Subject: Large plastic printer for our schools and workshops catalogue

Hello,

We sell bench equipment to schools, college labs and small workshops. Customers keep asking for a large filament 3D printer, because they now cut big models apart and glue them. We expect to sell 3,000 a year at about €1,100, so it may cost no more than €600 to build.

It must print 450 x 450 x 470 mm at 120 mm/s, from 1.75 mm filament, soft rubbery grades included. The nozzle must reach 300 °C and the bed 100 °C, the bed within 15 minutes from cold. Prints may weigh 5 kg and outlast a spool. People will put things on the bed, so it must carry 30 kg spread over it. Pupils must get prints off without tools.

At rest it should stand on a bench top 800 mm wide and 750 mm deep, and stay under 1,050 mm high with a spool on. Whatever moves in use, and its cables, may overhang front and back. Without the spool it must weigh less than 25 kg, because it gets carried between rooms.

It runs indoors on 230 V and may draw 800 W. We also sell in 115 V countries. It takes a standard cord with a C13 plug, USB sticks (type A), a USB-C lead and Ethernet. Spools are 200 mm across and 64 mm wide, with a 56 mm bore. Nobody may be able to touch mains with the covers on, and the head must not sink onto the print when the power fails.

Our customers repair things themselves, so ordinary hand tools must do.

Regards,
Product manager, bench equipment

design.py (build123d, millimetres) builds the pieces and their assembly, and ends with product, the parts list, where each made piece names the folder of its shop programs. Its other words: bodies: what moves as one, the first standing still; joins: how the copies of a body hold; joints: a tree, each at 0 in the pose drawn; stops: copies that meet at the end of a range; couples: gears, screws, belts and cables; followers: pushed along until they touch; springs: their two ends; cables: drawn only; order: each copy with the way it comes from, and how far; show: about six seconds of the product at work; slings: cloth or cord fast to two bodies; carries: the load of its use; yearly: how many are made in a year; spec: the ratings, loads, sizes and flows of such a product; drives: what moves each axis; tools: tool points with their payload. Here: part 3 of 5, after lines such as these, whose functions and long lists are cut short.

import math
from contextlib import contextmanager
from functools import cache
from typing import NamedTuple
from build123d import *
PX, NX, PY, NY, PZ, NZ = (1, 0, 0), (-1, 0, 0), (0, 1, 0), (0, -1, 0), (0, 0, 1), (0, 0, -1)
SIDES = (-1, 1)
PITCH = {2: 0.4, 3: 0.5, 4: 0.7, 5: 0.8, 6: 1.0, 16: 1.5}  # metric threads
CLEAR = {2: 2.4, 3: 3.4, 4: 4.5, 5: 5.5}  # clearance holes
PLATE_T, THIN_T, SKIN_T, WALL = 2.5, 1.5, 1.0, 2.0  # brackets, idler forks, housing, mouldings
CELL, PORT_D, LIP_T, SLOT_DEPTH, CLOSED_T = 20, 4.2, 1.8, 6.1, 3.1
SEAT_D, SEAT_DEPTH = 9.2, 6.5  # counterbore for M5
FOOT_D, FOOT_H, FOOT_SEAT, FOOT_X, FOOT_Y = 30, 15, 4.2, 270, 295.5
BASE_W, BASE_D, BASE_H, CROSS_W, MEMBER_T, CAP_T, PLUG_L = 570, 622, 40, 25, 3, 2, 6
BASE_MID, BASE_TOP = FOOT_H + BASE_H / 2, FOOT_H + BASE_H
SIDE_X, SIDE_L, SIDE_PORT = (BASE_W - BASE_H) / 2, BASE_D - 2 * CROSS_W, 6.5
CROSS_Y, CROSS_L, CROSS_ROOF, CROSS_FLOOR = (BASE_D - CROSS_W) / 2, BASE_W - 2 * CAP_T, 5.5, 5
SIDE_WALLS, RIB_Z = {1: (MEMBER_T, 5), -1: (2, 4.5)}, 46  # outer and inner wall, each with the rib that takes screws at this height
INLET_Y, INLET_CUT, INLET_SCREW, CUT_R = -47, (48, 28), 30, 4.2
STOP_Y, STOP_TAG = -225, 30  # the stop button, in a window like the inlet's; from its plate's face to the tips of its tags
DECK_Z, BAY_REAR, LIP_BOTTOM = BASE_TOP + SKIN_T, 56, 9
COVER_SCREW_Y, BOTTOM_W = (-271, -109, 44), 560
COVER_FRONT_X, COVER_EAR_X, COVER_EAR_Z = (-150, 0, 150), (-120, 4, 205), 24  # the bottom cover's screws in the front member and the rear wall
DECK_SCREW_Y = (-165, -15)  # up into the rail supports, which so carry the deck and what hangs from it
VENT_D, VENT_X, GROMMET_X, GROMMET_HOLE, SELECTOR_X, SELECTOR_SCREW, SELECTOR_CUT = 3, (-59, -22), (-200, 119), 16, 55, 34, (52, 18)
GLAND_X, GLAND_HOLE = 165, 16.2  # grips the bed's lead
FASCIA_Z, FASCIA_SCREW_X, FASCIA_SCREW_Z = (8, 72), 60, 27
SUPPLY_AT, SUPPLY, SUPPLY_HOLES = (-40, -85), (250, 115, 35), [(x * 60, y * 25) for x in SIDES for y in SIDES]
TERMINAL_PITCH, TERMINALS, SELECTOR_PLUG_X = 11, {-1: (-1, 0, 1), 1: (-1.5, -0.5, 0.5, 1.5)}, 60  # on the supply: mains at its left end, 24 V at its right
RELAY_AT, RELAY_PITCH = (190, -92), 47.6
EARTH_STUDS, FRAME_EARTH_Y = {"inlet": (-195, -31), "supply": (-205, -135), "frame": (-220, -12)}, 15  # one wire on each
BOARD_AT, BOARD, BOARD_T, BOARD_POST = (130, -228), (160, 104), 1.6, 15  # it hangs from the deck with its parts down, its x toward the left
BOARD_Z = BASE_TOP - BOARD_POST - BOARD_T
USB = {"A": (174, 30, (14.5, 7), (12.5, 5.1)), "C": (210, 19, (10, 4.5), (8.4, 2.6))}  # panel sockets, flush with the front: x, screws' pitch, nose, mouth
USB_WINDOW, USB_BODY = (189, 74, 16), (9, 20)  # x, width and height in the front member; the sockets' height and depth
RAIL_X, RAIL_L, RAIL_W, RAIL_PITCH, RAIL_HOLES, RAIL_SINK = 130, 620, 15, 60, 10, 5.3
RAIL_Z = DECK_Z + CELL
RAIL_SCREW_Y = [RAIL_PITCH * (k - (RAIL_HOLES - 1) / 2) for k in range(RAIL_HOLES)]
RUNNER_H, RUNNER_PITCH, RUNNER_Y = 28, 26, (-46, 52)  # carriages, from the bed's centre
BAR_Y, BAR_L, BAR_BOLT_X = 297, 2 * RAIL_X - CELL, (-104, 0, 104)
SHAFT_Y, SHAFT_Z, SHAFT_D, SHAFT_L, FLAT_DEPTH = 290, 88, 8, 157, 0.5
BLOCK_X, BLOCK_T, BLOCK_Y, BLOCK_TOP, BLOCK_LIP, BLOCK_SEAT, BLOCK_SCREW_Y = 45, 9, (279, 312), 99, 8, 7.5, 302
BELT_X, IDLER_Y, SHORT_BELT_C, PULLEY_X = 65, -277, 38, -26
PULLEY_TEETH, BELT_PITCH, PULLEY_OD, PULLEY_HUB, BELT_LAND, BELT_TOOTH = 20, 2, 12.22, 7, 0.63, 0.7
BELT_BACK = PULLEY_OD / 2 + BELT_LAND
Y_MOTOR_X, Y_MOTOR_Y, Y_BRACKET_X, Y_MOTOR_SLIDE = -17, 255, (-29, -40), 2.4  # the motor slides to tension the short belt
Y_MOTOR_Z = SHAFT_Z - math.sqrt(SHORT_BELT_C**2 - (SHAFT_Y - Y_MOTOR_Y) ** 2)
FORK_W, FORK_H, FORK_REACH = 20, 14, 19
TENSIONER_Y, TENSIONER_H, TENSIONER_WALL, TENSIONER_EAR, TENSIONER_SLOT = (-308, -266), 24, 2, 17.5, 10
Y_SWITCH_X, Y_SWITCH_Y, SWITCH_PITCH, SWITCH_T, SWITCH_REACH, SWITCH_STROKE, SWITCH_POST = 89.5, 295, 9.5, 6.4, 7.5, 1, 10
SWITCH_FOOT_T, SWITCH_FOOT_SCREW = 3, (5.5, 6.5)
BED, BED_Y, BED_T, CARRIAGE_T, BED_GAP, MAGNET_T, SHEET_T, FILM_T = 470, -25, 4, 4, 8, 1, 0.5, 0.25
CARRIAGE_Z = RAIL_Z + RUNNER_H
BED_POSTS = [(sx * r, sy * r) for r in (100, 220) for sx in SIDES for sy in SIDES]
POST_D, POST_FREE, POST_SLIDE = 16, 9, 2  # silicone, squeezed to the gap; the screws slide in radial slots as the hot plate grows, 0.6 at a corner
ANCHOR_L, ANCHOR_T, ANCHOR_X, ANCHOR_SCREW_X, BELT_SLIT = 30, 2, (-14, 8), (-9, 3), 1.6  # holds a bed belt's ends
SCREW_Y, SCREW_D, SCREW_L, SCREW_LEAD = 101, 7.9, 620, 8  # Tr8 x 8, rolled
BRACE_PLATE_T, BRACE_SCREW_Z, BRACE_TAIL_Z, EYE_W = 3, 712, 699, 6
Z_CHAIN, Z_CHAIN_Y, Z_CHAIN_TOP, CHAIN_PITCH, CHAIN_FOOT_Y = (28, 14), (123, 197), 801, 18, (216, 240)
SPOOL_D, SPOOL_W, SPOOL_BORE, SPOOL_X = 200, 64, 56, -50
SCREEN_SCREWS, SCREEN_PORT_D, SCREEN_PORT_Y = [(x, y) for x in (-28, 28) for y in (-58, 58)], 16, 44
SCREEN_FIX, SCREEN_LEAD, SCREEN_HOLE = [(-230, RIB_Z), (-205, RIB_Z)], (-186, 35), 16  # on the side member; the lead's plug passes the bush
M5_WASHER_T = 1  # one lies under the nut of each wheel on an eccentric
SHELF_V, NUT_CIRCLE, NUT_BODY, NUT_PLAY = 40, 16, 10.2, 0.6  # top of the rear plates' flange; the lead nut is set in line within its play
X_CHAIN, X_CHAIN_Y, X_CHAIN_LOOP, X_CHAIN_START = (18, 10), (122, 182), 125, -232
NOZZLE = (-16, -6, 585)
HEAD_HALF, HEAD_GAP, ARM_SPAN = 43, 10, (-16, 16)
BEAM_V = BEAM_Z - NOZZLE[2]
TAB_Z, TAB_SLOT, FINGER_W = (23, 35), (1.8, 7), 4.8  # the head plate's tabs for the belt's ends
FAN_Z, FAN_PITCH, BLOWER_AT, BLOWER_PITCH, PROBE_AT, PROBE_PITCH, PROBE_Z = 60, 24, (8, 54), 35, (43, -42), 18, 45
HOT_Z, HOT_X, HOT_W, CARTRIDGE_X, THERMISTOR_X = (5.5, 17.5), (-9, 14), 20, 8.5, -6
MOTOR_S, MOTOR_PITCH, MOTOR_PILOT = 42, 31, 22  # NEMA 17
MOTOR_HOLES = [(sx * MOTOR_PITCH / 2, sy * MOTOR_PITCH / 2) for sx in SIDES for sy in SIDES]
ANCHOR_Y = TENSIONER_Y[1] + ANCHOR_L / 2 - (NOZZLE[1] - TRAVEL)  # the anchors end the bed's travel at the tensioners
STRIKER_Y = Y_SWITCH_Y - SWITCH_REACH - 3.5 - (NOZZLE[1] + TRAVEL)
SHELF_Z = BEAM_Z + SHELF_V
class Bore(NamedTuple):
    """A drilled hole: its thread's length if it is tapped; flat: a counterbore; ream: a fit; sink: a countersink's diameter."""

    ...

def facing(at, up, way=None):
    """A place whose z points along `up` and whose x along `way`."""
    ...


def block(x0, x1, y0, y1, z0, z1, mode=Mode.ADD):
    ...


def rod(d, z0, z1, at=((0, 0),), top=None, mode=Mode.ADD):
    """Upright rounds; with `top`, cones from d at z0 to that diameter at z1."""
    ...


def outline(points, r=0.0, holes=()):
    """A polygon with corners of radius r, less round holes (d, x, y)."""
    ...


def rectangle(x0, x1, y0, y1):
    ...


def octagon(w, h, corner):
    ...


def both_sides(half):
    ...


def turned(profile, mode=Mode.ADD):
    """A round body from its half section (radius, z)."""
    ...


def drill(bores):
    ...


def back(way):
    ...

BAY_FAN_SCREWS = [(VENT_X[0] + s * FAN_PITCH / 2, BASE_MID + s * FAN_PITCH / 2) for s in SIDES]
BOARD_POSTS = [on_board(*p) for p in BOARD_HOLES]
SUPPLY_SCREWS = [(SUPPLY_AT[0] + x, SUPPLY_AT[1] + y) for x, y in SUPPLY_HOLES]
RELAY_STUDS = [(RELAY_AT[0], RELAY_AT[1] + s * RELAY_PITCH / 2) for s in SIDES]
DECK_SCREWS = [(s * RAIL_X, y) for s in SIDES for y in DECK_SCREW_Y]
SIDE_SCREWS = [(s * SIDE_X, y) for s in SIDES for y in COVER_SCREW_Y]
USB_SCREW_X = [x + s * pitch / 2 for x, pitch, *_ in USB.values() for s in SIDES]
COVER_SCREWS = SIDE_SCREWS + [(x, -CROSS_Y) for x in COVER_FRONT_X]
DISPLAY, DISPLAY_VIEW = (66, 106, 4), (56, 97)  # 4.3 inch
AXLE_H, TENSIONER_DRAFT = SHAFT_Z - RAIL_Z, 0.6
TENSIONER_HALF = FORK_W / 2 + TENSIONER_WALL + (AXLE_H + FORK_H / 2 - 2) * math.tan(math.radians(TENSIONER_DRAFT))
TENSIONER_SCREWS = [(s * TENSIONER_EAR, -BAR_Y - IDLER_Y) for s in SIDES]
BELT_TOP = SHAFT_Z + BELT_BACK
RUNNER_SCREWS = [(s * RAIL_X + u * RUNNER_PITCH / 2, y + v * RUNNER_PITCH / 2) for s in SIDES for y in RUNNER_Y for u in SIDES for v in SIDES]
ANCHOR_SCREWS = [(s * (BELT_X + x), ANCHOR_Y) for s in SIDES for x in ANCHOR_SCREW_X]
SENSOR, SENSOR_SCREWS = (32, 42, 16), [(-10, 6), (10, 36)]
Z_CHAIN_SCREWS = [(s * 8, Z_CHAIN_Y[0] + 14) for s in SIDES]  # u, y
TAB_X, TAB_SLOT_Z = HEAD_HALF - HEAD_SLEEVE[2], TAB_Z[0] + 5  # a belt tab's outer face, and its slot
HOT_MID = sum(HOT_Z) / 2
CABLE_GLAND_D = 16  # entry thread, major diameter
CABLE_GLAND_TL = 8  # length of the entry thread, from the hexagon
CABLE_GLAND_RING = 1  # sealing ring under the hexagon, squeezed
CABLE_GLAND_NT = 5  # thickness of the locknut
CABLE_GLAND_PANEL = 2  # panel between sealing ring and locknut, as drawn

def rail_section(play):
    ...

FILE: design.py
def make_rail():
    with BuildPart() as rail:
        extrude(rail_section(0), amount=RAIL_L / 2, both=True)
        with Locations(*[(0, y, RAIL_W) for y in RAIL_SCREW_Y]):
            CounterBoreHole(2.25, 3.75, RAIL_SINK, RAIL_W)
    return rail.part


RUNNER_HOLES = [(u * RUNNER_PITCH / 2, v * RUNNER_PITCH / 2) for u in SIDES for v in SIDES]


def make_runner():
    with BuildPart() as runner:
        block(-17, 17, -19.7, 19.7, 4.3, RUNNER_H)
        block(-16.5, 16.5, -30.7, 30.7, 4.3, RUNNER_H - 1.2)  # end caps with wipers
        extrude(rail_section(0.05), amount=31, both=True, mode=Mode.SUBTRACT)
        rod(4, RUNNER_H - 5, RUNNER_H, RUNNER_HOLES, mode=Mode.SUBTRACT)
    return runner.part


MOTOR_CAP = 7


def make_motor_caps(length, shaft=5):
    """The flange's face is z = 0; the plug is on +y."""
    with BuildPart() as caps:
        for z in (-MOTOR_CAP, -length):
            extrude(Plane.XY.offset(z) * outline(octagon(MOTOR_S, MOTOR_S, 4)), amount=MOTOR_CAP)
        rod(MOTOR_PILOT, 0, 2)
        block(-8, 8, MOTOR_S / 2, MOTOR_S / 2 + 6, -length, MOTOR_CAP - length)
        rod(shaft + 0.1, -MOTOR_CAP, 2, mode=Mode.SUBTRACT)
        rod(10, -MOTOR_CAP, -4, mode=Mode.SUBTRACT)
        rod(3, -5, 0, MOTOR_HOLES, mode=Mode.SUBTRACT)
    return caps.part


def make_motor_stator(length):
    with BuildPart() as stator:
        extrude(Plane.XY.offset(-MOTOR_CAP) * outline(octagon(MOTOR_S, MOTOR_S, 6), 3), amount=2 * MOTOR_CAP - length)
    return stator.part


def make_motor_shaft(d=5, length=24, flat=15):
    with BuildPart() as shaft:
        rod(d, -MOTOR_CAP + 0.05, length)
        rod(9.8, -MOTOR_CAP + 0.05, -4.05)
        if flat:
            block(d / 2 - FLAT_DEPTH, d, -d, d, length - flat, length, Mode.SUBTRACT)
    return shaft.part


def make_pulley(bore, belt):
    """The hub's end is z = 0; its set screws stand on +x and +y."""
    face = belt + 1
    with BuildPart() as pulley:
        rod(16, 0, PULLEY_HUB + 1)
        rod(16, PULLEY_HUB + 1 + face, PULLEY_HUB + 2 + face)
        with BuildSketch(Plane.XY.offset(PULLEY_HUB + 1)):
            Circle(PULLEY_OD / 2)
            with PolarLocations(PULLEY_OD / 2, PULLEY_TEETH):
                Rectangle(1.5, 1.15, mode=Mode.SUBTRACT)
        extrude(amount=face)
        rod(bore, 0, 30, mode=Mode.SUBTRACT)
        drill([Bore((0, 0, PULLEY_HUB / 2), way, 3, 9, flat=True) for way in (PX, PY)])
    return pulley.part


def make_idler(belt):
    face, side = (belt + 1) / 2, (belt + 3) / 2
    with BuildPart() as wheel:
        turned([(4.05, -side), (9, -side), (9, -face), (PULLEY_OD / 2, -face), (PULLEY_OD / 2, face), (9, face), (9, side), (4.05, side)])
    return wheel.part


def make_idler_hub(belt):
    half, side = FORK_W / 2 - THIN_T, (belt + 3.1) / 2
    with BuildPart() as hub:
        turned([(2.05, -half), (4.6, -half), (4.6, -side), (4, -side), (4, side), (4.6, side), (4.6, half), (2.05, half)])
    return hub.part


def make_belt(centres, width):
    """Round two pulleys of 20 teeth, at the origin and on +x."""
    # The long belts are open, and their crimped ends travel with bed and head. All are drawn closed and at rest, without the teeth in mesh
    r, xs = PULLEY_OD / 2, [4 + k * BELT_PITCH for k in range(int(centres - 8) // BELT_PITCH + 1)]
    run = [(0, r), *[p for x in xs for p in ((x - 0.65, r), (x, r - BELT_TOOTH), (x + 0.65, r))], (centres, r)]
    edges = [Edge.make_line((x0, s * y0), (x1, s * y1)) for s in SIDES for (x0, y0), (x1, y1) in zip(run, run[1:])]
    edges += [Edge.make_three_point_arc((x, r), (x + way * r, 0), (x, -r)) for x, way in ((0, -1), (centres, 1))]
    with BuildSketch() as back:
        with Locations((centres / 2, 0)):
            SlotCenterToCenter(centres, 2 * BELT_BACK)
    return Solid.extrude(Face(back.face().outer_wire(), [Wire(edges)]).translate((0, 0, -width / 2)), (0, 0, width))


BELT_T = BELT_LAND + BELT_TOOTH


def make_sleeve(size, belt):
    """Crimped flat on a belt's end, which runs along z."""
    width, thick, length = size
    with BuildPart() as sleeve:
        with BuildSketch():
            RectangleRounded(width, thick, 1)
            Rectangle(belt + 0.04, BELT_T + 0.04, mode=Mode.SUBTRACT)
        extrude(amount=length)
    return sleeve.part


def make_belt_end():
    """The head belt's end, from the tip of a tab's finger down its inner face and out through its slot; x outward, y up."""
    inner, top, slot = TAB_X - PLATE_T, BEAM_V - BELT_BACK, TAB_SLOT_Z + TAB_SLOT[0] / 2
    with BuildPart() as end:
        extrude(outline([(inner, top), (inner, slot), (HEAD_HALF, slot), (HEAD_HALF, slot - BELT_T), (inner - BELT_T, slot - BELT_T), (inner - BELT_T, top)]), amount=3, both=True)
    return end.part


def make_lead_screw():
    with BuildPart() as screw:
        turned([(0, 0), (SCREW_D / 2 - 0.6, 0), (SCREW_D / 2, 0.6), (SCREW_D / 2, SCREW_L - 0.6), (SCREW_D / 2 - 0.6, SCREW_L), (0, SCREW_L)])
    return screw.part


NUT_HOLES = [(NUT_CIRCLE / 2 * x, NUT_CIRCLE / 2 * y) for x, y in ((1, 0), (-1, 0), (0, 1), (0, -1))]


def make_lead_nut():
    with BuildPart() as nut:
        rod(22, -3.5, 0)
        rod(NUT_BODY, -13.5, 1.5)
        rod(8, -13.5, 1.5, mode=Mode.SUBTRACT)
        rod(3, -3.5, 0, NUT_HOLES, mode=Mode.SUBTRACT)
    return nut.part


def make_eye_bolt():
    """The eye's axis is z; the shank M6 points along x."""
    with BuildPart() as eye:
        rod(13, -EYE_W / 2, EYE_W / 2)
        with Locations(facing((22, 0, 0), PX)):
            Cylinder(2.99, 36)
        rod(5.1, -EYE_W, EYE_W, mode=Mode.SUBTRACT)
    return eye.part


def chain_path(radius, legs, inset):
    """Link corners of a chain that comes up x = +radius from -legs[0], turns over the origin and goes down to -legs[1]."""
    turns = round(math.pi * radius / CHAIN_PITCH)
    down = lambda x, length: [(x, -min(k * CHAIN_PITCH, length)) for k in range(1, math.ceil(length / CHAIN_PITCH) + 1)]
    r = radius + inset
    return down(r, legs[0])[::-1] + [(r * math.cos(math.pi * k / turns), r * math.sin(math.pi * k / turns)) for k in range(turns + 1)] + down(-r, legs[1])


LOOM_START, LOOM_T = 26, 4  # from the chain's ends to the loom's plugs


def drag_chain(size, radius, legs):
    """Two side bands, the links' cross bars and the flat loom between them, z across; the end links are open, and each clamps the loom."""
    width, thick = size
    outer, inner = [chain_path(radius, legs, s * thick / 2) for s in (1, -1)]
    for z in (0, width - 2):
        extrude(Plane.XY.offset(z) * outline(outer + inner[::-1]), amount=2, dir=PZ)
    bars = []
    for s in SIDES:
        skin, under = [[Vector(p) for p in chain_path(radius, legs, s * (thick / 2 - t))] for t in (0, 1.5)]
        for k in range(2, len(skin) - 3):
            corners = [path[k] + (path[k + 1] - path[k]) * t for path, t in ((skin, 0.2), (skin, 0.8), (under, 0.8), (under, 0.2))]
            bars.append(Solid.extrude(Face(Wire.make_polygon(corners)), (0, 0, width)))
    add(bars)
    loom = [chain_path(radius, [length - LOOM_START for length in legs], s * LOOM_T / 2) for s in (1, -1)]
    extrude(Plane.XY.offset(2) * outline(loom[0] + loom[1][::-1]), amount=width - 4, dir=PZ)
    for x, length in zip((radius, -radius), legs):
        block(x - thick / 2, x + thick / 2, LOOM_START + 1 - length, LOOM_START + 5 - length, 0, width)


Z_CHAIN_R, X_CHAIN_R = (Z_CHAIN_Y[1] - Z_CHAIN_Y[0]) / 2, (X_CHAIN_Y[1] - X_CHAIN_Y[0]) / 2


def make_z_chain():
    """x toward the rear, y up; both end links have a foot."""
    (width, thick), legs = Z_CHAIN, (Z_CHAIN_TOP - BASE_TOP, Z_CHAIN_TOP - SHELF_Z)
    mid = sum(Z_CHAIN_Y) / 2
    with BuildPart() as chain:
        drag_chain(Z_CHAIN, Z_CHAIN_R, legs)
        for x, drop, toe in ((Z_CHAIN_R, legs[0], CHAIN_FOOT_Y[1] + 6), (-Z_CHAIN_R, legs[1], Z_CHAIN_SCREWS[0][1] + 5)):
            block(x + thick / 2 - 1.5, x + thick / 2, -drop, 32 - drop, 0, width)
            block(x + thick / 2 - 1.5, toe - mid, -drop, PLATE_T - drop, 0, width)
        drill([Bore((y - mid, PLATE_T - legs[0], width / 2), NY, CLEAR[4], 3) for y in CHAIN_FOOT_Y] + [Bore((y - mid, PLATE_T - legs[1], width / 2 + u), NY, CLEAR[3], 3) for u, y in Z_CHAIN_SCREWS])
    return chain.part


def make_x_chain():
    """x toward the front, y along the beam; it lies on a side band, and its end links are open above."""
    (width, thick), legs = X_CHAIN, (X_CHAIN_LOOP - NOZZLE[0] - ARM_SPAN[0], X_CHAIN_LOOP - X_CHAIN_START)
    with BuildPart() as chain:
        drag_chain(X_CHAIN, X_CHAIN_R, legs)
        for x, end in zip((X_CHAIN_R, -X_CHAIN_R), legs):
            block(x - thick / 2, x + thick / 2, -end, 21 - end, 2, width, Mode.SUBTRACT)
            for s in SIDES:
                block(x + s * thick / 2, x + s * (thick / 2 - 1.5), 11 - end, 32 - end, 0, width)
            rod(CLEAR[3], 0, 2, [(x, y - end) for y in (6, 16)], mode=Mode.SUBTRACT)
    return chain.part


def panel_flange(half, high, screws):
    extrude(outline(both_sides([(half - 11, -high / 2), (half, -4), (half, 4), (half - 11, high / 2)]), 2, [(CLEAR[3], s * screws, 0) for s in SIDES]), amount=3)


ROCKER_X, TAG_T, FRAME_WASHER_T = 12, 0.8, 0.6
INLET_TABS = {"live": (ROCKER_X, -5), "neutral": (ROCKER_X, 5), "earth": (-16, 0)}  # the first two lie behind fuse and switch


def make_inlet():
    """IEC 60320 C14 with fuse drawer and switch; the flange's back is z = 0."""
    with BuildPart() as inlet:
        panel_flange(INLET_SCREW + 5, 32, INLET_SCREW)
        extrude(outline(rectangle(-23.6, 23.6, -13.6, 13.6), 3.4), amount=-26)
        extrude(Plane.XY.offset(3) * outline([(-22, -7), (-17.5, -12), (-6, -12), (-6, 12), (-17.5, 12), (-22, 7)], 1), amount=-17, mode=Mode.SUBTRACT)
        for x, y in ((-16, 0), (-12, -7), (-12, 7)):
            block(x - 2, x + 2, y - 1, y + 1, -14, 0)
        for x, y in INLET_TABS.values():
            block(x - 2.4, x + 2.4, y - 0.4, y + 0.4, -34, -26)
        block(-4, 3, -11, 11, 3, 3.6)
        block(ROCKER_X - 5.5, ROCKER_X + 5.5, -8.5, 8.5, 0, 3, Mode.SUBTRACT)
    return inlet.part


def make_rocker():
    with BuildPart() as rocker:
        extrude(Plane.YZ.offset(ROCKER_X) * outline([(-8.4, 0), (8.4, 0), (8.4, 3.5), (0, 4), (-8.4, 7)]), amount=5.4, both=True)
    return rocker.part


def make_stop_button():
    """Its collar lies on the plate's face, z = 0."""
    with BuildPart() as button:
        turned([(0, -24), (7, -24), (7, -12), (8, -12), (8, 0), (10, 0), (10, 3), (7, 3), (7, 10), (13, 12), (14, 15), (12, 19), (0, 20)])
        for s in SIDES:
            block(s * 4 - 1.2, s * 4 + 1.2, -0.4, 0.4, -STOP_TAG, -24)
    return button.part


def make_network_module():
    with BuildPart() as module:
        panel_flange(INLET_SCREW + 5, 32, INLET_SCREW)
        extrude(outline(rectangle(-23.6, 23.6, -13.6, 13.6), 3.4), amount=-38)
        block(-18, -6, -4, 5, -12, 3, Mode.SUBTRACT)  # RJ45
        block(3, 15.5, -2.5, 2.6, -7, 3, Mode.SUBTRACT)  # USB A
    return module.part


def make_usb_socket(kind):
    """Its mouth has the sizes of USB type A or C, and lies flush with the panel, whose back is z = 0."""
    (_, pitch, nose, mouth), (high, deep) = USB[kind], USB_BODY
    with BuildPart() as jack:
        with BuildSketch():
            SlotOverall(pitch + 8, high)
        extrude(amount=-7)
        block(-nose[0] / 2 - 1, nose[0] / 2 + 1, -high / 2, high / 2, -deep, 0)
        with BuildSketch():
            RectangleRounded(*nose, 1)
        extrude(amount=SKIN_T)
        with BuildSketch(Plane.XY.offset(SKIN_T)):
            RectangleRounded(*mouth, 1.2 if kind == "C" else 0.3)
            Rectangle(mouth[0] - 1.7, mouth[1] / 4, mode=Mode.SUBTRACT)  # the tongue
        extrude(amount=-8, mode=Mode.SUBTRACT)
        rod(3, -7, 0, [(s * pitch / 2, 0) for s in SIDES], mode=Mode.SUBTRACT)
    return jack.part


def make_selector():
    with BuildPart() as selector:
        extrude(outline(rectangle(-40, 40, -12, 12), 5, [(2.3, s * SELECTOR_SCREW, 0) for s in SIDES]), amount=-6)
        block(-25, 25, -8.5, 8.5, -16, 2)
        block(-10, 10, -4, 4, 0, 2, Mode.SUBTRACT)
        block(-10, 0, -4, 4, 0, 1.5)
    return selector.part


def make_supply():
    """It hangs by the face z = 0."""
    l, w, h = SUPPLY[0] / 2, SUPPLY[1] / 2, SUPPLY[2]
    with BuildPart() as supply:
        block(-l, l, -w, w, 0, h)
        for s, row in TERMINALS.items():
            half = TERMINAL_PITCH * len(row) / 2
            block(s * (l - 15), s * l, 1.5 - w, w - 1.5, 8, h, Mode.SUBTRACT)
            block(s * (l - 14), s * (l - 1), -half, half, 8, 18)
            rod(6.5, 18, 20, [(s * (l - 7), TERMINAL_PITCH * k) for k in row])
        block(SELECTOR_PLUG_X - 6, SELECTOR_PLUG_X + 6, -w - 4, -w, 6, 14)
        with Locations((0, 0, h)), PolarLocations(20, 12):  # its fan's intake
            Box(18, 4, 2, mode=Mode.SUBTRACT)
        rod(4, 0, 6, SUPPLY_HOLES, mode=Mode.SUBTRACT)
    return supply.part


def make_relay():
    with BuildPart() as relay:
        block(-22.5, 22.5, -30, 30, 0, 23)
        for s in SIDES:
            block(-7, 7, s * 17, s * 30, 3, 23, Mode.SUBTRACT)
        rod(8, 23, 25, [(x * 12.7, y * 22) for x in SIDES for y in SIDES])
        rod(CLEAR[4], 0, 3, [(0, s * RELAY_PITCH / 2) for s in SIDES], mode=Mode.SUBTRACT)
    return relay.part


def make_fan():
    with BuildPart() as fan:
        extrude(outline(rectangle(-15, 15, -15, 15), 3, [(28, 0, 0)] + [(3.2, x * FAN_PITCH / 2, y * FAN_PITCH / 2) for x in SIDES for y in SIDES]), amount=10)
        rod(16, 0, 9.5)
        block(-14.5, 14.5, -1, 1, 0, 1.2)
        for k in range(7):
            with Locations(Rot(0, 0, k * 360 / 7) * Pos(10.4, 0, 5.5) * Rot(40, 0, 0)):
                Box(5.6, 8, 0.7)
    return fan.part


def make_blower():
    """Its outlet is at -y."""
    holes = [(s * BLOWER_PITCH / 2, BLOWER_PITCH / 2) for s in SIDES]
    with BuildPart() as blower:
        extrude(outline(rectangle(-20, 20, -20, 20), 2, [(2.2, *p) for p in holes]), amount=3)
        rod(39.6, 0, 20)
        block(-20, 8, -20, 0, 0, 20)
        rod(34, 2, 18, mode=Mode.SUBTRACT)
        rod(26, 18, 20, mode=Mode.SUBTRACT)
        block(-18.5, 6.5, -20, 0, 2, 18, Mode.SUBTRACT)
        rod(18, 2, 17)
    return blower.part


def make_probe():
    """Its flange's top is z = 0. The pin is drawn in, 3 above the nozzle's tip; let out, it stands 2 below it."""
    with BuildPart() as probe:
        extrude(outline(rectangle(-5.8, 5.8, -12.5, 12.5), 4, [(3.2, 0, s * PROBE_PITCH / 2) for s in SIDES]), amount=-3)
        extrude(outline(octagon(11.6, 12, 3)), amount=-30)
        rod(6, -38, -30, top=11)
        rod(2, -42, -38)
    return probe.part


def make_switch():
    """It lies on z = 0 with its holes on x; the plunger points to +y."""
    with BuildPart() as switch:
        block(-9.9, 9.9, -2.9, SWITCH_REACH, 0, SWITCH_T)
        block(-1.55, 1.55, SWITCH_REACH - 3 - SWITCH_STROKE, SWITCH_REACH, 1.65, 4.75, Mode.SUBTRACT)
        for x in (-8, 0, 8):
            block(x - 0.3, x + 0.3, -6, -2.9, 1.7, 4.7)
        rod(2.4, 0, SWITCH_T, [(s * SWITCH_PITCH / 2, 0) for s in SIDES], mode=Mode.SUBTRACT)
    return switch.part


def make_plunger():
    with BuildPart() as plunger:
        block(-1.5, 1.5, SWITCH_REACH - 3, SWITCH_REACH + SWITCH_STROKE, 1.7, 4.7)
    return plunger.part


def make_sensor():
    """The filament runs along y."""
    with BuildPart() as sensor:
        extrude(outline([(x, y + SENSOR[1] / 2) for x, y in octagon(*SENSOR[:2], 3)], holes=[(CLEAR[3], *p) for p in SENSOR_SCREWS]), amount=SENSOR[2])
        block(SENSOR[0] / 2, SENSOR[0] / 2 + 8, 6, 14, 8, 14)  # plug
        drill([Bore((0, 0, SENSOR[2] / 2), PY, 2.6, SENSOR[1] + 1)])
    return sensor.part


def make_display():
    with BuildPart() as display:
        block(-DISPLAY[0] / 2, DISPLAY[0] / 2, -DISPLAY[1] / 2, DISPLAY[1] / 2, -DISPLAY[2], 0)
        block(0.3 - DISPLAY_VIEW[0] / 2, DISPLAY_VIEW[0] / 2 - 0.3, 0.5 - DISPLAY_VIEW[1] / 2, DISPLAY_VIEW[1] / 2 - 0.5, 0, 1.6)
        block(-6.2, 6.2, SCREEN_PORT_Y - 2.9, SCREEN_PORT_Y + 2.9, -DISPLAY[2] - 5, -DISPLAY[2])  # socket JST XH, 4 ways
    return display.part


def make_pad(shape, t):
    with BuildPart() as pad:
        extrude(shape, amount=t)
    return pad.part


def make_magnet_mat():
    """Its holes leave the bed's screws free."""
    half = BED / 2 - 1
    return make_pad(outline(rectangle(-half, half, -half, half - 6), 5, [(10, *p) for p in BED_POSTS]), MAGNET_T)


def make_nozzle():
    with BuildPart() as nozzle:
        turned([(0.2, 0), (0.5, 0), (2.4, 2), (3, 2), (3, HOT_MID), (1, HOT_MID), (1, 2), (0.2, 0.8)])
        with BuildSketch(Plane.XY.offset(2)):
            RegularPolygon(3.1, 6, major_radius=False)
            Circle(2, mode=Mode.SUBTRACT)
        extrude(amount=3)
    return nozzle.part


SPOOL_HUB, SPOOL_FLANGE, COIL_D = 82, 3, 168


def make_spool():
    with BuildPart() as spool:
        with BuildSketch(Plane.XY, Plane.XY.offset(SPOOL_W - SPOOL_FLANGE)):
            Circle(SPOOL_D / 2)
            Circle(SPOOL_HUB / 2 - 2, mode=Mode.SUBTRACT)
            with Locations(*[(x * 6, y * 94) for x in SIDES for y in SIDES]):
                Circle(2.2, mode=Mode.SUBTRACT)
            with Locations((-70, 0)):
                RectangleRounded(44, 9, 2, mode=Mode.SUBTRACT)
        extrude(amount=SPOOL_FLANGE)
        with BuildSketch():
            for outer in (SPOOL_HUB / 2, SPOOL_BORE / 2 + 2):
                Circle(outer)
                Circle(outer - 2, mode=Mode.SUBTRACT)
            with PolarLocations((SPOOL_HUB + SPOOL_BORE) / 4, 8, 20):
                Rectangle((SPOOL_HUB - SPOOL_BORE) / 2 - 2, 1.6)
        extrude(amount=SPOOL_W)
    return spool.part


# ---------------------------------------------------------------- parts list

BLACK, ANODISED, POWDER, BRIGHT = "#232427 plastic", "#2b2c30 anodised", "#303135 paint", "zinc steel"
PROFILE, SHEET, PLATE, GLASS_NYLON, GEAR_STEEL = "aluminium 6063-T6", "steel DC01", "mild steel S235", "PA6-GF30", "case-hardening steel 16MnCr5"
MADE = [
    (PROFILE, ANODISED, "Left member, Right member, Front member, Rear member, Rail support, Front bar, Rear bar, Upright, Top bar, Beam, Extruder body, Brace"),
    ("aluminium 6061-T6", ANODISED, "Left block, Right block, Gear case, Lever, Switch block"),
    ("aluminium 6061-T6", "aluminium", "Coupling, Heater block, Brace plug"),
    ("aluminium 5052-H32", ANODISED, "Bed carriage"), ("aluminium 5052-H32", "aluminium", "Bed plate"),
    (SHEET, "#4a4b50 paint", "Housing"), (SHEET, POWDER, "Bottom cover"),
    (PLATE, POWDER, "Screen bracket, Y bracket, Z bracket, Brace plate, Spool base, Motor plate, Idler plate, Chain plate, Nut plate, Head plate, Fan bracket"),
    (PLATE, "#e0b000 paint", "Stop plate"), (SHEET, BRIGHT, "Idler fork"), (PLATE, BRIGHT, "Belt anchor"), ("spring steel", "#15161c paint", "Print sheet"), ("spring steel", "blackened steel", "Lever spring"),
    ("TPE", BLACK, "Corner cap, Rail cap"), ("ABS", BLACK, "Knob, Spool arm, Spool tube, Screen front, Screen back, Motor cover, Idler cover"), ("ABS", "#4a4b50 plastic", "Fascia"),
    (GLASS_NYLON, BLACK, "Tensioner, Screw holder, Fan shroud, Fan cover"), (GLASS_NYLON + " V0", BLACK, "Relief base, Relief cap"), ("acetal (POM)", BLACK, "Wheel"),
    ("PC", "#15161c plastic", "Print film"), ("brass C360", "brass", "Inlet guide"), ("silicone", "black rubber", "Sock"), ("foam", "grey plastic", "Insulation"), ("stainless steel 303", "stainless steel", "Cross shaft"), ("titanium grade 2", "stainless steel", "Heat break"),
    (GEAR_STEEL, "blackened steel", "Feed shaft, Feed idler, Large gear, Pinion"), ("FR4", "black plastic", "Main board, Head board"),
]
PIECES = {name: {"folder": name.lower().replace(" ", "_"), "material": material, "finish": finish} for material, finish, names in MADE for name in names.split(", ")}


def thread(d, start, end, male=False):
    return {"male": male, "d": d, "pitch": PITCH[d], "from": start, "to": end}


def buy(name, sold_as, material=None, finish=None, grams=None, **more):
    PIECES[name] = {key: value for key, value in dict(bought=sold_as, material=material, finish=finish, grams=grams, **more).items() if value is not None}


PIECES["Heat break"]["threads"] = [thread(6, (0, 0, HOT_MID), (0, 0, HOT_Z[1]), True)]
PIECES["Heater block"]["threads"] = [thread(6, (0, 0, HOT_Z[1]), (0, 0, HOT_Z[0]))]
MOTORS = {"X": (34, 0.26, 220), "Y": (60, 0.65, 500), "Z": (40, 0.42, 280), "E": (26, 0.19, 165)}  # length, holding torque, grams
for axis, (length, torque, grams) in MOTORS.items():
    sold = f"stepper motor NEMA 17 with plug socket, 42 x {length}, {'round shaft 4' if axis == 'E' else 'D shaft 5'}, {torque} N m"
    buy(f"{axis} motor caps", sold, "die-cast aluminium", "aluminium", 50, threads=[thread(3, (x, y, 0), (x, y, -5)) for x, y in MOTOR_HOLES])
    buy(f"{axis} motor stator", sold, "laminated steel", "black paint", grams - 55)
    buy(f"{axis} motor shaft", sold, "stainless steel 303", "ground steel", 3 if axis == "E" else 5)
for name, bore, belt in (("Motor pulley", 5, 6), ("Shaft pulley", 8, 6), ("Bed pulley", 8, 10)):
    buy(name, f"timing pulley GT2, 20 teeth, {belt} mm belt, bore {bore}", "aluminium 6061", "aluminium", 5, threads=[thread(3, (x * bore / 2, y * bore / 2, PULLEY_HUB / 2), (x * 8, y * 8, PULLEY_HUB / 2)) for x, y, _ in (PX, PY)])
SHORT_BELT, BED_BELT, HEAD_BELT = [f"timing belt round-tooth 2 mm, {size}" for size in ("6 wide, endless, 116 long", "10 wide, open, 1170 long, with two brass crimp sleeves", "6 wide, open, 1260 long, with two brass crimp sleeves")]
for name, sold, grams in (("Short belt", SHORT_BELT, 0.9), ("Bed belt", BED_BELT, 14), ("Head belt", HEAD_BELT, 9), ("Belt end", HEAD_BELT, 0.15)):
    buy(name, sold, "rubber", "black rubber", grams, flexible=True)
buy("Bed sleeve", BED_BELT, "brass", "brass", 1.8)
buy("Head sleeve", HEAD_BELT, "brass", "brass", 1.1)
for ring, grams in (("inner", 0.15), ("outer", 0.35)):
    buy(f"Wheel bearing {ring}", "BEARING 625")
    buy(f"Shaft bearing {ring}", "BEARING 688")
    buy(f"Feed bearing {ring}", "flanged ball bearing F683ZZ, 3 x 7 x 3", "bearing steel", "ground steel", grams)
for name, sold in (("Screw bearing", "BEARING 688"), ("Lock nut M5", "ISO7040 M5"), ("Lock nut M4", "ISO10511 M4"), ("Lock nut M3", "ISO10511 M3"), ("Thin nut M6", "ISO4035 M6"), ("Washer M3", "ISO7089 M3"), ("Washer M4", "ISO7089 M4"), ("Washer M5", "ISO7089 M5"),
                   ("Board standoff", f"STANDOFF M3x{BOARD_POST + 1}"), ("Clinch nut M4", "CLINCH M4"), ("Fork stud", "STUD M4x18"), ("Deck stud", "STUD M4x12"), ("Knob insert", "INSERT M4x6"),
                   ("Lever pin", "ISO2338 3x24"), ("Dowel", "ISO2338 3x8"), ("Beam dowel", "ISO2338 3x20")):
    buy(name, sold)
for name, sold, grams in (("Wheel spacer", "8 x 5.1 x 8", 0.6), ("Shaft spacer", "10.5 x 8.1 x 7", 0.7), ("Head spacer", "6 x 3.2 x 10", 0.55), ("Board spacer", "6 x 3.2 x 3", 0.2), ("Eye spacer", "9 x 5.2 x 3", 0.35)):
    buy(name, f"aluminium spacer {sold}", "aluminium 6061", "aluminium", grams)
buy("Bed spacer", f"silicone bed post {POST_D} x 4.2 x {POST_FREE}, 60 Shore A, for 200 C", "silicone", "black rubber", 2)
buy("Idler cage", "needle roller cage K3 x 5 x 7, greased", "bearing steel", "ground steel", 0.3)
buy("Ceramic spacer", "steatite spacer 4 x 2.2 x 3.5", "ceramic", "white ceramic", 0.1)
buy("Idler pin", "hardened dowel pin 3 m6 x 14, steel, ISO 8734", "steel", "ground steel", 0.8)
buy("Keeper washer", "large washer ISO7093 M3, 9 x 0.8, zinc steel", "steel", BRIGHT, 0.35)
buy("Wheel shim", "shim ring 5 x 8 x 1", "steel", BRIGHT, 0.25)
buy("Eccentric", "eccentric spacer for V-wheels, M5, 8 long", "steel", "nickel", 3.5)
buy("Slot nut", "T-slot nut M4 for slot 6", "steel", BRIGHT, 1.2, threads=[thread(4, (0, 0, -0.3), (0, 0, -4.9))])
buy("Striker", "hexagon standoff M4 x 20, male", "brass", "nickel", 6, threads=[thread(4, (0, 0, 0), (0, 0, -CARRIAGE_T), True)])
buy("Foot", "rubber foot 30 x 15 with moulded-in washer, screw hole M5, 80 Shore A, 60 kg", "rubber", "black rubber", 11)
buy("Grommet", "split rubber grommet for a 16 mm hole, 16 x 12", "rubber", "black rubber", 1)
GLAND = "cable gland M16 x 1.5, cable 4.5 to 10 mm, nylon, IP68"
buy("Cable gland body", GLAND, "pa6", BLACK, 3.3, threads=[thread(CABLE_GLAND_D, (0, 0, CABLE_GLAND_RING), (0, 0, CABLE_GLAND_RING - CABLE_GLAND_TL), True)])
buy("Cable gland seal", GLAND, "rubber", "black rubber", 1.0)

buy("Cable gland dome nut", GLAND, "pa6", BLACK, 2.1)
buy("Cable gland locknut", GLAND, "pa6", BLACK, 1.3, threads=[thread(CABLE_GLAND_D, (0, 0, -CABLE_GLAND_PANEL), (0, 0, -CABLE_GLAND_PANEL - CABLE_GLAND_NT))])
buy("Screen bush", "snap bush 14 x 16 x 40", "PA6", BLACK, 2.2)
buy("Bracket bush", "snap bush 14 x 16 x 2.5", "PA6", BLACK, 0.35)
buy("Shelf bush", "split snap bush 12 x 14 x 2.5", "PA6", BLACK, 0.3)
buy("Rail", "profile rail 15, 620 long", "bearing steel", "ground steel", 900)
buy("Runner", "ball carriage for profile rail 15, standard, 11.4 kN", "bearing steel", "ground steel", 180, threads=[thread(4, (x, y, RUNNER_H), (x, y, RUNNER_H - 5)) for x, y in RUNNER_HOLES])
for name, belt, grams in (("Idler", 10, 3), ("Narrow idler", 6, 2.4)):
    buy(name, f"belt idler on two ball bearings, GT2, {belt} mm belt, bore 4", "aluminium 6061", "aluminium", grams)
    buy(f"{name} hub", f"belt idler on two ball bearings, GT2, {belt} mm belt, bore 4", "steel", "ground steel", 5)
buy("Lead screw", "lead screw Tr8 x 8, 620 long, with flange nut", "stainless steel 304", "stainless steel", 200)
buy("Lead nut", "lead screw Tr8 x 8, 620 long, with flange nut", "brass", "brass", 13, threads=[thread(3, (x, y, 0), (x, y, -3.5)) for x, y in NUT_HOLES])
buy("Eye bolt", "swing bolt M6 x 40, eye 5", "steel", "chrome", 12, threads=[thread(6, (12, 0, 0), (40, 0, 0), True)])
buy("Z chain", "drag chain 10 x 24, R 37, pitch 18, harnessed with a cable of 30 cores, clamped in both end links, and plugs", "PA6", BLACK, 230)
buy("X chain", "drag chain 7 x 14, R 30, pitch 18, harnessed with a cable of 24 cores, clamped in both end links, and plugs", "PA6", BLACK, 75)
INLET_SOLD = "mains inlet IEC C14 with fuse and two-pole rocker switch, 250 V 10 A with fuse T10A or 125 V 15 A with fuse T15A, end lugs"
buy("Inlet", INLET_SOLD, "pa6", BLACK, 30)
buy("Rocker", INLET_SOLD, "pc", "red plastic", 1)
STOP_SOLD = "latching stop button for a 16 mm hole, turned to release, break contact 24 V DC 5 A, with nut"
buy("Stop button", STOP_SOLD, "pa6", "red plastic", 20, threads=[{**thread(16, (0, 0, 0), (0, 0, -12), True), "pitch": 1}])
buy("Stop nut", STOP_SOLD, "pa6", BLACK, 2, threads=[{**thread(16, (0, 0, 0), (0, 0, 3)), "pitch": 1}])
buy("Network module", "Wi-Fi and Ethernet print server module 5 V 3 W, panel mount", "ABS", BLACK, 45)
for kind, (_, pitch, *_) in USB.items():
    buy(f"USB {kind} socket", f"panel socket USB 2.0 type {kind}, two inserts M3 {pitch} apart, with lead and plug JST XH", "PVC", BLACK, 10, threads=[thread(3, (s * pitch / 2, 0, 0), (s * pitch / 2, 0, -7)) for s in SIDES])
buy("Voltage selector", "voltage selector switch 115 / 230 V 15 A", "pa6", BLACK, 20)
buy("Supply", "enclosed switching power supply with fan and fuse, 115 / 230 V in, 24 V 750 W out", "aluminium", "aluminium", 1000, threads=[thread(4, (x, y, 0), (x, y, 6)) for x, y in SUPPLY_HOLES])
buy("Relay", "DC solid state relay 24 V 50 A, control 24 V", "white plastic, potted", "white plastic", 100)
buy("Earth tag", "ring terminal M4", "copper", "tin", 0.3)
buy("Toothed washer", "serrated lock washer DIN 6798 A 4.3", "spring steel", BRIGHT, 0.2)
buy("Frame washer", "serrated safety washer 5.3 x 9 x 0.6", "spring steel", BRIGHT, 0.2)
buy("Fan", "axial fan 30 x 30 x 10, 24 V 1.5 W", "PBT", BLACK, 7)
buy("Blower", "blower fan 40 x 40 x 20, 24 V 2.4 W", "PBT", BLACK, 20)
buy("Probe", "touch probe 5 V 0.5 W with a retracting pin, stroke 5", "PC", BLACK, 8)
buy("Home switch", "subminiature microswitch, plunger, 5 A", "PBT", "grey plastic", 2)
buy("Plunger", "subminiature microswitch, plunger, 5 A", "PBT", BLACK, 0.05)
buy("Runout sensor", "filament runout sensor 5 V", "ABS", BLACK, 18)
buy("Display", "serial touch display 4.3 inch, 5 V 1.5 W", "glass", "#0c1016 plastic", 70)
buy("Bed heater", "silicone heating mat 420 x 420, 24 V 550 W with thermistor and thermal fuse", "silicone", "#b5462a rubber", 380)
buy("Magnet mat", "self-adhesive magnet sheet for 120 C, die-cut 468 x 462 x 1", "magnetic rubber", "black rubber", 760)
buy("Nozzle", "printer nozzle 0.4, M6", "brass", "brass", 2, threads=[thread(6, (0, 0, 5), (0, 0, HOT_MID), True)])
buy("Cartridge", "cartridge heater 6 x 20, 24 V 50 W", "stainless steel 304", "stainless steel", 3.5)
buy("Thermistor", "cartridge thermistor 3 x 15, 100 k", "stainless steel 304", "stainless steel", 0.6)
buy("Spool", "filament spool 200 x 64, 1 kg of PLA 1.75", "PS", BLACK, 230, prop=True)
buy("Filament", "filament spool 200 x 64, 1 kg of PLA 1.75", "PLA", "#d8dadd plastic", 900, prop=True)


# ---------------------------------------------------------------- places, in the order of assembly

PLACES, BODIES, JOINS, JOINTS, COUPLES, STEPS, SCREWS = {}, {"frame": []}, [], [], [], [[]], {}


def place(name, where, body):
    PLACES.setdefault(name, []).append(where)
    copy = f"{name}-{len(PLACES[name])}"
    BODIES.setdefault(body, []).append(copy)
    return copy


def step(copies, way=None, travel=40, **how):
    STEPS[-1].append({"put": copies, **({"from": [round(v, 6) for v in way], "travel": travel} if way else {}), **how})
    return copies


def put(name, places, way=None, body="frame", travel=40, **how):
    """Copies of a piece, and the step that brings them in from `way`."""
    return step([place(name, where, body) for where in (places if isinstance(places, list) else [places])], way, travel, **how)


def screws(norm, d, length, points, way, body="frame", at=Location(), reach=3):
    """Screws whose heads bear at the points and look along `way`, both as seen from the place `at`."""
    # Those in tapped holes of drives, bed, beam and head have a thread-locking patch, those of the hot end are stainless
    kind = {"ISO4762": "Cap screw", "ISO7380": "Button screw", "ISO10642": "Countersunk screw", "ISO4026": "Set screw", "TAPPING": "Tapping screw"}[norm]
    size = f"{'' if norm == 'TAPPING' else 'M'}{d}x{length}"
    buy(f"{kind} {size}", f"{norm} {size}")
    SCREWS[f"{kind} {size}"] = (norm, d, length)
    return put(f"{kind} {size}", [at * facing(p, way) for p in points], toward(at, way), body, length + reach)


def toward(at, way):
    return tuple((at * Pos(way)).position - at.position)


def join(these, those, how):
    JOINS.extend([a, b, how] for a in these for b in those)


@contextmanager
def group(name, way=None, travel=60, **how):
    """What is put inside is built aside, and then fitted as one."""
    STEPS.append([])
    yield
    steps = STEPS.pop()
    STEPS[-1].append({"group": name, "steps": steps})
    step(["@" + name], way, travel, **how)


def hinge(name, on, at, axis, **more):
    JOINTS.append({"name": name, "type": "hinge", "on": on, "moves": name, "at": tuple(at), "axis": axis, **more})


def bolts(length, points, grip, way, body="frame", at=Location(), d=3):
    """Button screws with a lock nut behind what they grip."""
    screws("ISO7380", d, length, points, way, body, at)
    put(f"Lock nut M{d}", [at * facing(Vector(p) - Vector(way) * grip, back(way)) for p in points], toward(at, back(way)), body, length - grip + 1)


def slot_nuts(points, face, along, body="frame", travel=700):
    return put("Slot nut", [facing(p, face, along) for p in points], along, body, travel)


def motor(axis, at, way, body, rotor, on_shaft=Location()):
    parts = [place(f"{axis} motor {part}", where, owner) for part, where, owner in (("caps", at, body), ("stator", at, body), ("shaft", at * on_shaft, rotor))]
    hinge(rotor, body, at.position, [abs(round(v)) for v in toward(at, PZ)])
    return step(parts, way)


def pulley(name, at, way, body, travel=40):
    """With its two set screws: one on the shaft's flat, one on its round."""
    bore = 5 if name == "Motor pulley" else SHAFT_D
    copy = put(name, at, way, body, travel)
    for side, tip in ((PX, bore / 2 - FLAT_DEPTH), (PY, bore / 2)):
        screws("ISO4026", 3, 4, [(side[0] * (tip + 4), side[1] * (tip + 4), PULLEY_HUB / 2)], side, body, at)
    return copy


def bearing(name, at, way, inner_body, outer_body, travel=40):
    return step([place(f"{name} inner", at, inner_body), place(f"{name} outer", at, outer_body)], way, travel)


def v_wheel(at, body, way, axis, track):
    """A tyre on two bearings and a shim; it turns about y, and rolls on the profile `track` as that axis moves."""
    name = f"wheel {len(PLACES.get('Wheel', [])) + 1}"
    with group(name, way):
        tyre = put("Wheel", facing(at, PY), body=name)
        for s in SIDES:
            join(tyre, bearing("Wheel bearing", facing(at, (0, s, 0)) * Pos(0, 0, 0.5), (0, s, 0), body, name)[1:], "press")
            if s < 0:
                put("Wheel shim", facing(at, PY) * Pos(0, 0, -0.5), PY, body)
    hinge(name, body, at, PY)
    COUPLES.append({"follows": name, "drive": axis, "between": tyre + [track], "friction": True})


def wheel_nuts(seats, fixed, way, body, travel=40):
    """The first wheels are fixed. An eccentric's hole is too wide for a nut's face, so a washer carries the nut there."""
    put("Washer M5", seats[fixed:], way, body, travel)
    put("Lock nut M5", [at * Pos(0, 0, M5_WASHER_T * (k >= fixed)) for k, at in enumerate(seats)], way, body, travel)


def idler_fork(name, at, body, idler="Idler"):
    """`at`: the idler's centre, z toward the knob, x along the axle. Gives the idler's copy."""
    web = at * Pos(0, 0, FORK_REACH + THIN_T) * Rot(0, 180, 0)
    fork = put("Idler fork", web, body=body)
    join(fork, put("Fork stud", at * Pos(0, 0, FORK_REACH), toward(at, NZ), body), "press")  # clinched: the sheet flows into its groove
    axle = at * Rot(0, 90, 0)
    hinge(name, body, at.position, [abs(round(v)) for v in toward(at, PX)])
    return step([place(idler, axle, name), place(f"{idler} hub", axle, body)], toward(at, NZ))[0]


def knob(name, at, body):
    with group(name, toward(at, PZ)):
        join(put("Knob", at, body=body), put("Knob insert", at * Rot(180, 0, 0), toward(at, NZ), body), "press")  # knurled, and set hot


def home_switch(name, at, body):
    """The axis presses its plunger flush, and then stops on its case."""
    JOINTS.append({"name": name, "type": "slide", "on": body, "moves": name, "at": tuple(at.position), "axis": [round(v) for v in toward(at, NY)], "range": [0, SWITCH_STROKE]})
    step([place("Home switch", at, body), place("Plunger", at, name)], toward(at, PZ))


def earth_tag(at):
    """On bare metal, over a toothed washer. Gives the place over both."""
    for k, name in enumerate(("Toothed washer", "Earth tag")):
        put(name, at * Pos(0, 0, k * TAG_T), toward(at, PZ))
    return at * Pos(0, 0, 2 * TAG_T)


def fit_base():
    for s, name in zip(SIDES, ("Left member", "Right member")):
        member = put(name, Pos(s * SIDE_X, 0, BASE_MID), None if s < 0 else PZ)
        slot_nuts([(s * SIDE_X, y, BASE_TOP) for y in COVER_SCREW_Y + (CHAIN_FOOT_Y if s < 0 else ())], PZ, PY)
        slot_nuts([(s * SIDE_X, y, FOOT_H) for y in COVER_SCREW_Y], NZ, PY)
    join(member, put("Screen bush", facing((BASE_W / 2, *SCREEN_LEAD), PX), PX, travel=50), "snap")
    screws("ISO7380", 4, 6, [(0, 0, 0)], PZ, at=earth_tag(facing((BASE_H - BASE_W / 2, FRAME_EARTH_Y, RIB_Z), PX)))
    for s, name in zip(SIDES, ("Front member", "Rear member")):
        member = put(name, Pos(0, s * CROSS_Y, BASE_MID), (0, s, 0))
        ports = lambda out: [(x * SIDE_X, s * (SIDE_L / 2 + MEMBER_T + out), BASE_MID + z * SIDE_PORT) for x in SIDES for z in SIDES]
        put("Frame washer", [facing(p, (0, s, 0)) for p in ports(0)], (0, s, 0))  # its teeth cut the anodising, and carry the earth round the frame
        screws("ISO4762", 5, 16, ports(FRAME_WASHER_T), (0, s, 0))
        for x in SIDES:
            join(member, put("Corner cap", facing((x * CROSS_L / 2, s * CROSS_Y, BASE_MID), (-x, 0, 0), (0, -x, 0)), (x, 0, 0)), "press")
    feet = [(x * FOOT_X, y * FOOT_Y, FOOT_H) for x in SIDES for y in SIDES]
    put("Foot", [Pos(p) for p in feet], NZ)
    screws("ISO4762", 5, 10, [(x, y, z - FOOT_SEAT) for x, y, z in feet], NZ)
    for s, names in zip(SIDES, (("Inlet", "Rocker"), ("Network module",))):
        at = facing((s * BASE_W / 2, INLET_Y, BASE_MID), (s, 0, 0), (0, s, 0))
        step([place(name, at, "frame") for name in names], (s, 0, 0), 50)
        screws("ISO7380", 3, 8, [(x * INLET_SCREW, 0, 3) for x in SIDES], PZ, at=at)
    at = facing((-BASE_W / 2 - PLATE_T, STOP_Y, BASE_MID), NX, NY)
    with group("stop button", NX):
        put("Stop plate", at * Pos(0, 0, -PLATE_T))
        put("Stop button", at, NX)
        put("Stop nut", at * facing((0, 0, -PLATE_T), NZ), PX)
    screws("ISO7380", 3, 6, [(x * INLET_SCREW, 0, 0) for x in SIDES], PZ, at=at)
    with group("housing", path=[(0, 0, 1), (0, 0, 70)]):
        housing = put("Housing", Pos(0, 0, BASE_TOP))
        # Standoffs, studs and nuts are clinched into masked holes: the sheet flows into their grooves
        join(housing, put("Board standoff", [facing((*p, DECK_Z), NZ) for p in BOARD_POSTS], PZ), "press")
        join(housing, put("Deck stud", [facing((*p, DECK_Z), NZ) for p in (*RELAY_STUDS, *EARTH_STUDS.values())], PZ), "press")
        put("Fan", facing((VENT_X[0], BAY_REAR - SKIN_T, BASE_MID), NY), NY)
        bolts(16, [(x, BAY_REAR, z) for x, z in BAY_FAN_SCREWS], SKIN_T + 10, PY)
        put("Voltage selector", facing((SELECTOR_X, BAY_REAR - SKIN_T, BASE_MID), PY), NY)
        screws("TAPPING", 2.9, 6.5, [(SELECTOR_X + s * SELECTOR_SCREW, BAY_REAR, BASE_MID) for s in SIDES], PY)
        join(housing, put("Grommet", [facing((x, BAY_REAR, BASE_MID), PY, PZ) for x in GROMMET_X], PY), "snap")
        at = facing((GLAND_X, BAY_REAR, BASE_MID), PY)
        step([place(f"Cable gland {part}", at, "frame") for part in ("body", "seal", "dome nut")], PY)
        put("Cable gland locknut", at * Pos(0, 0, CABLE_GLAND_PANEL - SKIN_T), NY)
    screws("ISO7380", 4, 6, [(*p, DECK_Z) for p in SIDE_SCREWS], PZ)
    put("Fascia", facing((0, -BASE_D / 2 - SKIN_T, 0), NY), NY)
    screws("TAPPING", 2.9, 13, [(s * FASCIA_SCREW_X, MEMBER_T - BASE_D / 2, FASCIA_SCREW_Z) for s in SIDES], PY, reach=CROSS_W)


def fit_electrics():
    """Supply, relay and board hang from the deck, with their terminals and sockets toward the open underside."""
    hung = lambda p: facing((*p, BASE_TOP), NZ)
    for kind, (x, *_) in USB.items():
        put(f"USB {kind} socket", facing((x, -BASE_D / 2, BASE_MID), NY), path=[(0, CROSS_W + 2, 0), (0, 0, -40)])
    screws("ISO7380", 3, 6, [(x, -BASE_D / 2 - SKIN_T, BASE_MID) for x in USB_SCREW_X], NY)
    put("Supply", hung(SUPPLY_AT), NZ)
    screws("ISO7380", 4, 6, [(*p, DECK_Z) for p in SUPPLY_SCREWS], PZ)
    put("Relay", hung(RELAY_AT), NZ)
    put("Lock nut M4", [hung(p) * Pos(0, 0, 3) for p in RELAY_STUDS], NZ)
    for stud in EARTH_STUDS.values():
        put("Lock nut M4", earth_tag(hung(stud)), NZ)
    put("Main board", facing((*BOARD_AT, BOARD_Z + BOARD_T), NZ, NX), NZ)
    screws("ISO7380", 3, 6, [(*p, BOARD_Z) for p in BOARD_POSTS], NZ)


def close_bay():
    """Last of all, once every lead is plugged in; no wire goes to the cover, which its toothed washers earth."""
    under = FOOT_H - SKIN_T
    with group("bottom cover", NZ):
        cover = put("Bottom cover", Pos(0, 0, under))
        join(cover, put("Clinch nut M4", [facing((x, BAY_REAR - 2 * SKIN_T, COVER_EAR_Z), NY) for x in COVER_EAR_X], NY), "press")
    screws("ISO7380", 4, 6, [(*p, under) for p in COVER_SCREWS], NZ)
    put("Toothed washer", [facing((x, BAY_REAR, COVER_EAR_Z), PY) for x in COVER_EAR_X], PY)
    screws("ISO7380", 4, 6, [(x, BAY_REAR + TAG_T, COVER_EAR_Z) for x in COVER_EAR_X], PY)


def fit_y_axis():
    mid = DECK_Z + CELL / 2
    put("Washer M5", [Pos(x, BAR_Y, BASE_TOP) for x in BAR_BOLT_X], PZ)
    with group("rail frame", PZ):
        put("Rear bar", Pos(0, BAR_Y, mid))
        slot_nuts([(x, BAR_Y - CELL / 2, mid) for x in Y_BRACKET_X], NY, NX)
        put("Front bar", Pos(0, -BAR_Y, mid), PZ)
        for s in SIDES:
            support = put("Rail support", Pos(s * RAIL_X, 0, mid) * Rot(0, 0, 90 - 90 * s), (s, 0, 0))
            screws("ISO4762", 5, 20, [(s * (RAIL_X + CELL / 2 - SEAT_DEPTH), y * BAR_Y, mid) for y in SIDES], (s, 0, 0))
            slot_nuts([(s * RAIL_X, y, RAIL_Z) for y in RAIL_SCREW_Y], PZ, PY)
            slot_nuts([(s * RAIL_X, y, DECK_Z) for y in DECK_SCREW_Y], NZ, PY)
            put("Rail", Pos(s * RAIL_X, 0, RAIL_Z), PZ)
            screws("ISO4762", 4, 14, [(s * RAIL_X, y, RAIL_Z + RAIL_W - RAIL_SINK) for y in RAIL_SCREW_Y], PZ)
            put("Runner", [Pos(s * RAIL_X, BED_Y + y, RAIL_Z) for y in RUNNER_Y], PY, "bed", 450)
            for y in SIDES:
                join(support, put("Rail cap", facing((s * RAIL_X, y * RAIL_L / 2, mid), (0, -y, 0)), (0, y, 0)), "press")
    screws("ISO4762", 5, 20, [(x, s * BAR_Y, RAIL_Z - SEAT_DEPTH) for s in SIDES for x in BAR_BOLT_X], PZ)
    screws("ISO7380", 4, 6, [(*p, BASE_TOP) for p in DECK_SCREWS], NZ)
    motor_at = (Y_MOTOR_X, Y_MOTOR_Y, Y_MOTOR_Z)
    put("Y bracket", facing(motor_at, NX, NY), NY)
    screws("ISO7380", 4, 8, [(x, BAR_Y - CELL / 2 - PLATE_T, mid) for x in Y_BRACKET_X], NY)
    at = facing(motor_at, NX, PY)
    parts = motor("Y", at, PX, "frame", "Y rotor")
    screws("ISO7380", 3, 6, [(*p, PLATE_T) for p in MOTOR_HOLES], PZ, at=at)
    on_shaft = lambda x, s: facing((x, SHAFT_Y, SHAFT_Z), (s, 0, 0), PZ)
    drive = {}
    with group("cross shaft", PZ):
        shaft = put("Cross shaft", on_shaft(0, 1), body="cross shaft")
        driven = pulley("Shaft pulley", on_shaft(PULLEY_X, -1), NX, "cross shaft", 80)
        # The endless belt is hung on the shaft before the blocks close it in
        belt = put("Short belt", facing((PULLEY_X - PULLEY_HUB - 4.5, Y_MOTOR_Y, Y_MOTOR_Z), PX, (0, SHAFT_Y - Y_MOTOR_Y, SHAFT_Z - Y_MOTOR_Z)), NX, travel=60)
        for s, name in zip(SIDES, ("Left block", "Right block")):
            with group(name, (s, 0, 0)):
                housing = put(name, facing((s * BLOCK_X, SHAFT_Y, SHAFT_Z), (s, 0, 0), (0, s, 0)))
                inner, outer = bearing("Shaft bearing", on_shaft(s * (BLOCK_X + BLOCK_T - BLOCK_SEAT), s), (s, 0, 0), "cross shaft", "frame")
            join(housing, [outer], "press")
            join(shaft, [inner], "press")  # the shaft is ground to k5, and drawn at its nominal size
            put("Shaft spacer", on_shaft(s * (BLOCK_X + BLOCK_T - BLOCK_SEAT + 5), s), (s, 0, 0), "cross shaft")
            drive[s] = pulley("Bed pulley", on_shaft(s * SHAFT_L / 2, -s), (s, 0, 0), "cross shaft")[0]
    screws("ISO4762", 3, 25, [(s * (BLOCK_X + BLOCK_T / 2), BLOCK_SCREW_Y, BLOCK_TOP - 3.5) for s in SIDES], PZ)
    hinge("cross shaft", "frame", (0, SHAFT_Y, SHAFT_Z), PX)
    driver = pulley("Motor pulley", at * Pos(0, 0, Y_MOTOR_X - PULLEY_X), NX, "Y rotor")
    COUPLES.append({"follows": "Y rotor", "drive": "cross shaft", "between": driver + driven, "belt": belt[0]})
    idlers = {}
    for s, side in zip(SIDES, ("left", "right")):
        x = s * BELT_X
        with group(f"{side} tensioner", PZ):
            idlers[s] = idler_fork(f"{side} idler", facing((x, IDLER_Y, SHAFT_Z), NY), "frame")
            put("Tensioner", Pos(x, IDLER_Y, RAIL_Z), PZ)
            half = TENSIONER_HALF - (AXLE_H - 3) * math.tan(math.radians(TENSIONER_DRAFT))
            bolts(30, [(x - half, IDLER_Y, SHAFT_Z)], 2 * half, NX, d=4)
            knob(f"{side} knob", facing((x, TENSIONER_Y[0], SHAFT_Z), NY), "frame")
        screws("ISO7380", 3, 6, [(x + u, IDLER_Y + v, RAIL_Z + 3) for u, v in TENSIONER_SCREWS], PZ)
    COUPLES.append({"follows": "cross shaft", "drive": "Y", "ratio": -360 / (PULLEY_TEETH * BELT_PITCH), "between": [drive[-1], "Belt anchor-1"], "belt": "Bed belt-1"})
    posts = [(Y_SWITCH_X + s * SWITCH_PITCH / 2, Y_SWITCH_Y) for s in SIDES]
    at = Pos(Y_SWITCH_X, Y_SWITCH_Y, RAIL_Z)
    put("Switch block", at, PZ)
    screws("ISO7380", 3, 6, [(*SWITCH_FOOT_SCREW, SWITCH_FOOT_T)], PZ, at=at)
    home_switch("Y plunger", facing((Y_SWITCH_X, Y_SWITCH_Y, RAIL_Z + SWITCH_POST), PZ, NX), "frame")
    screws("ISO4762", 2, 20, [(*p, RAIL_Z + SWITCH_POST + SWITCH_T) for p in posts], PZ)
    fit_carriage()
    for s, side in zip(SIDES, ("left", "right")):
        belt = put("Bed belt", facing((s * BELT_X, IDLER_Y, SHAFT_Z), PX, PY), in_place="threaded")
        COUPLES.append({"follows": f"{side} idler", "drive": "cross shaft", "between": [idlers[s], drive[s]], "belt": belt[0]})
    return parts


def fit_carriage():
    at = Pos(0, BED_Y, CARRIAGE_Z)
    with group("bed carriage", PZ):
        put("Bed carriage", at, body="bed")
        put("Striker", at * facing((Y_SWITCH_X, STRIKER_Y, 0), NZ), NZ, "bed")
        put("Belt anchor", [at * facing((s * BELT_X, ANCHOR_Y, 0), NZ, (s, 0, 0)) for s in SIDES], NZ, "bed")
        screws("ISO7380", 3, 6, [(*p, -ANCHOR_T) for p in ANCHOR_SCREWS], NZ, "bed", at)
        for s in SIDES:  # they are crimped once the belts' ends are in
            put("Bed sleeve", [facing((s * BELT_X, BED_Y + ANCHOR_Y + y * (ANCHOR_L / 2 - ANCHOR_T), BELT_TOP - BELT_T / 2), (0, -y, 0)) for y in SIDES], (s, 0, 0), "bed", 110)
    screws("ISO7380", 4, 8, [(*p, CARRIAGE_T) for p in RUNNER_SCREWS], PZ, "bed", at)
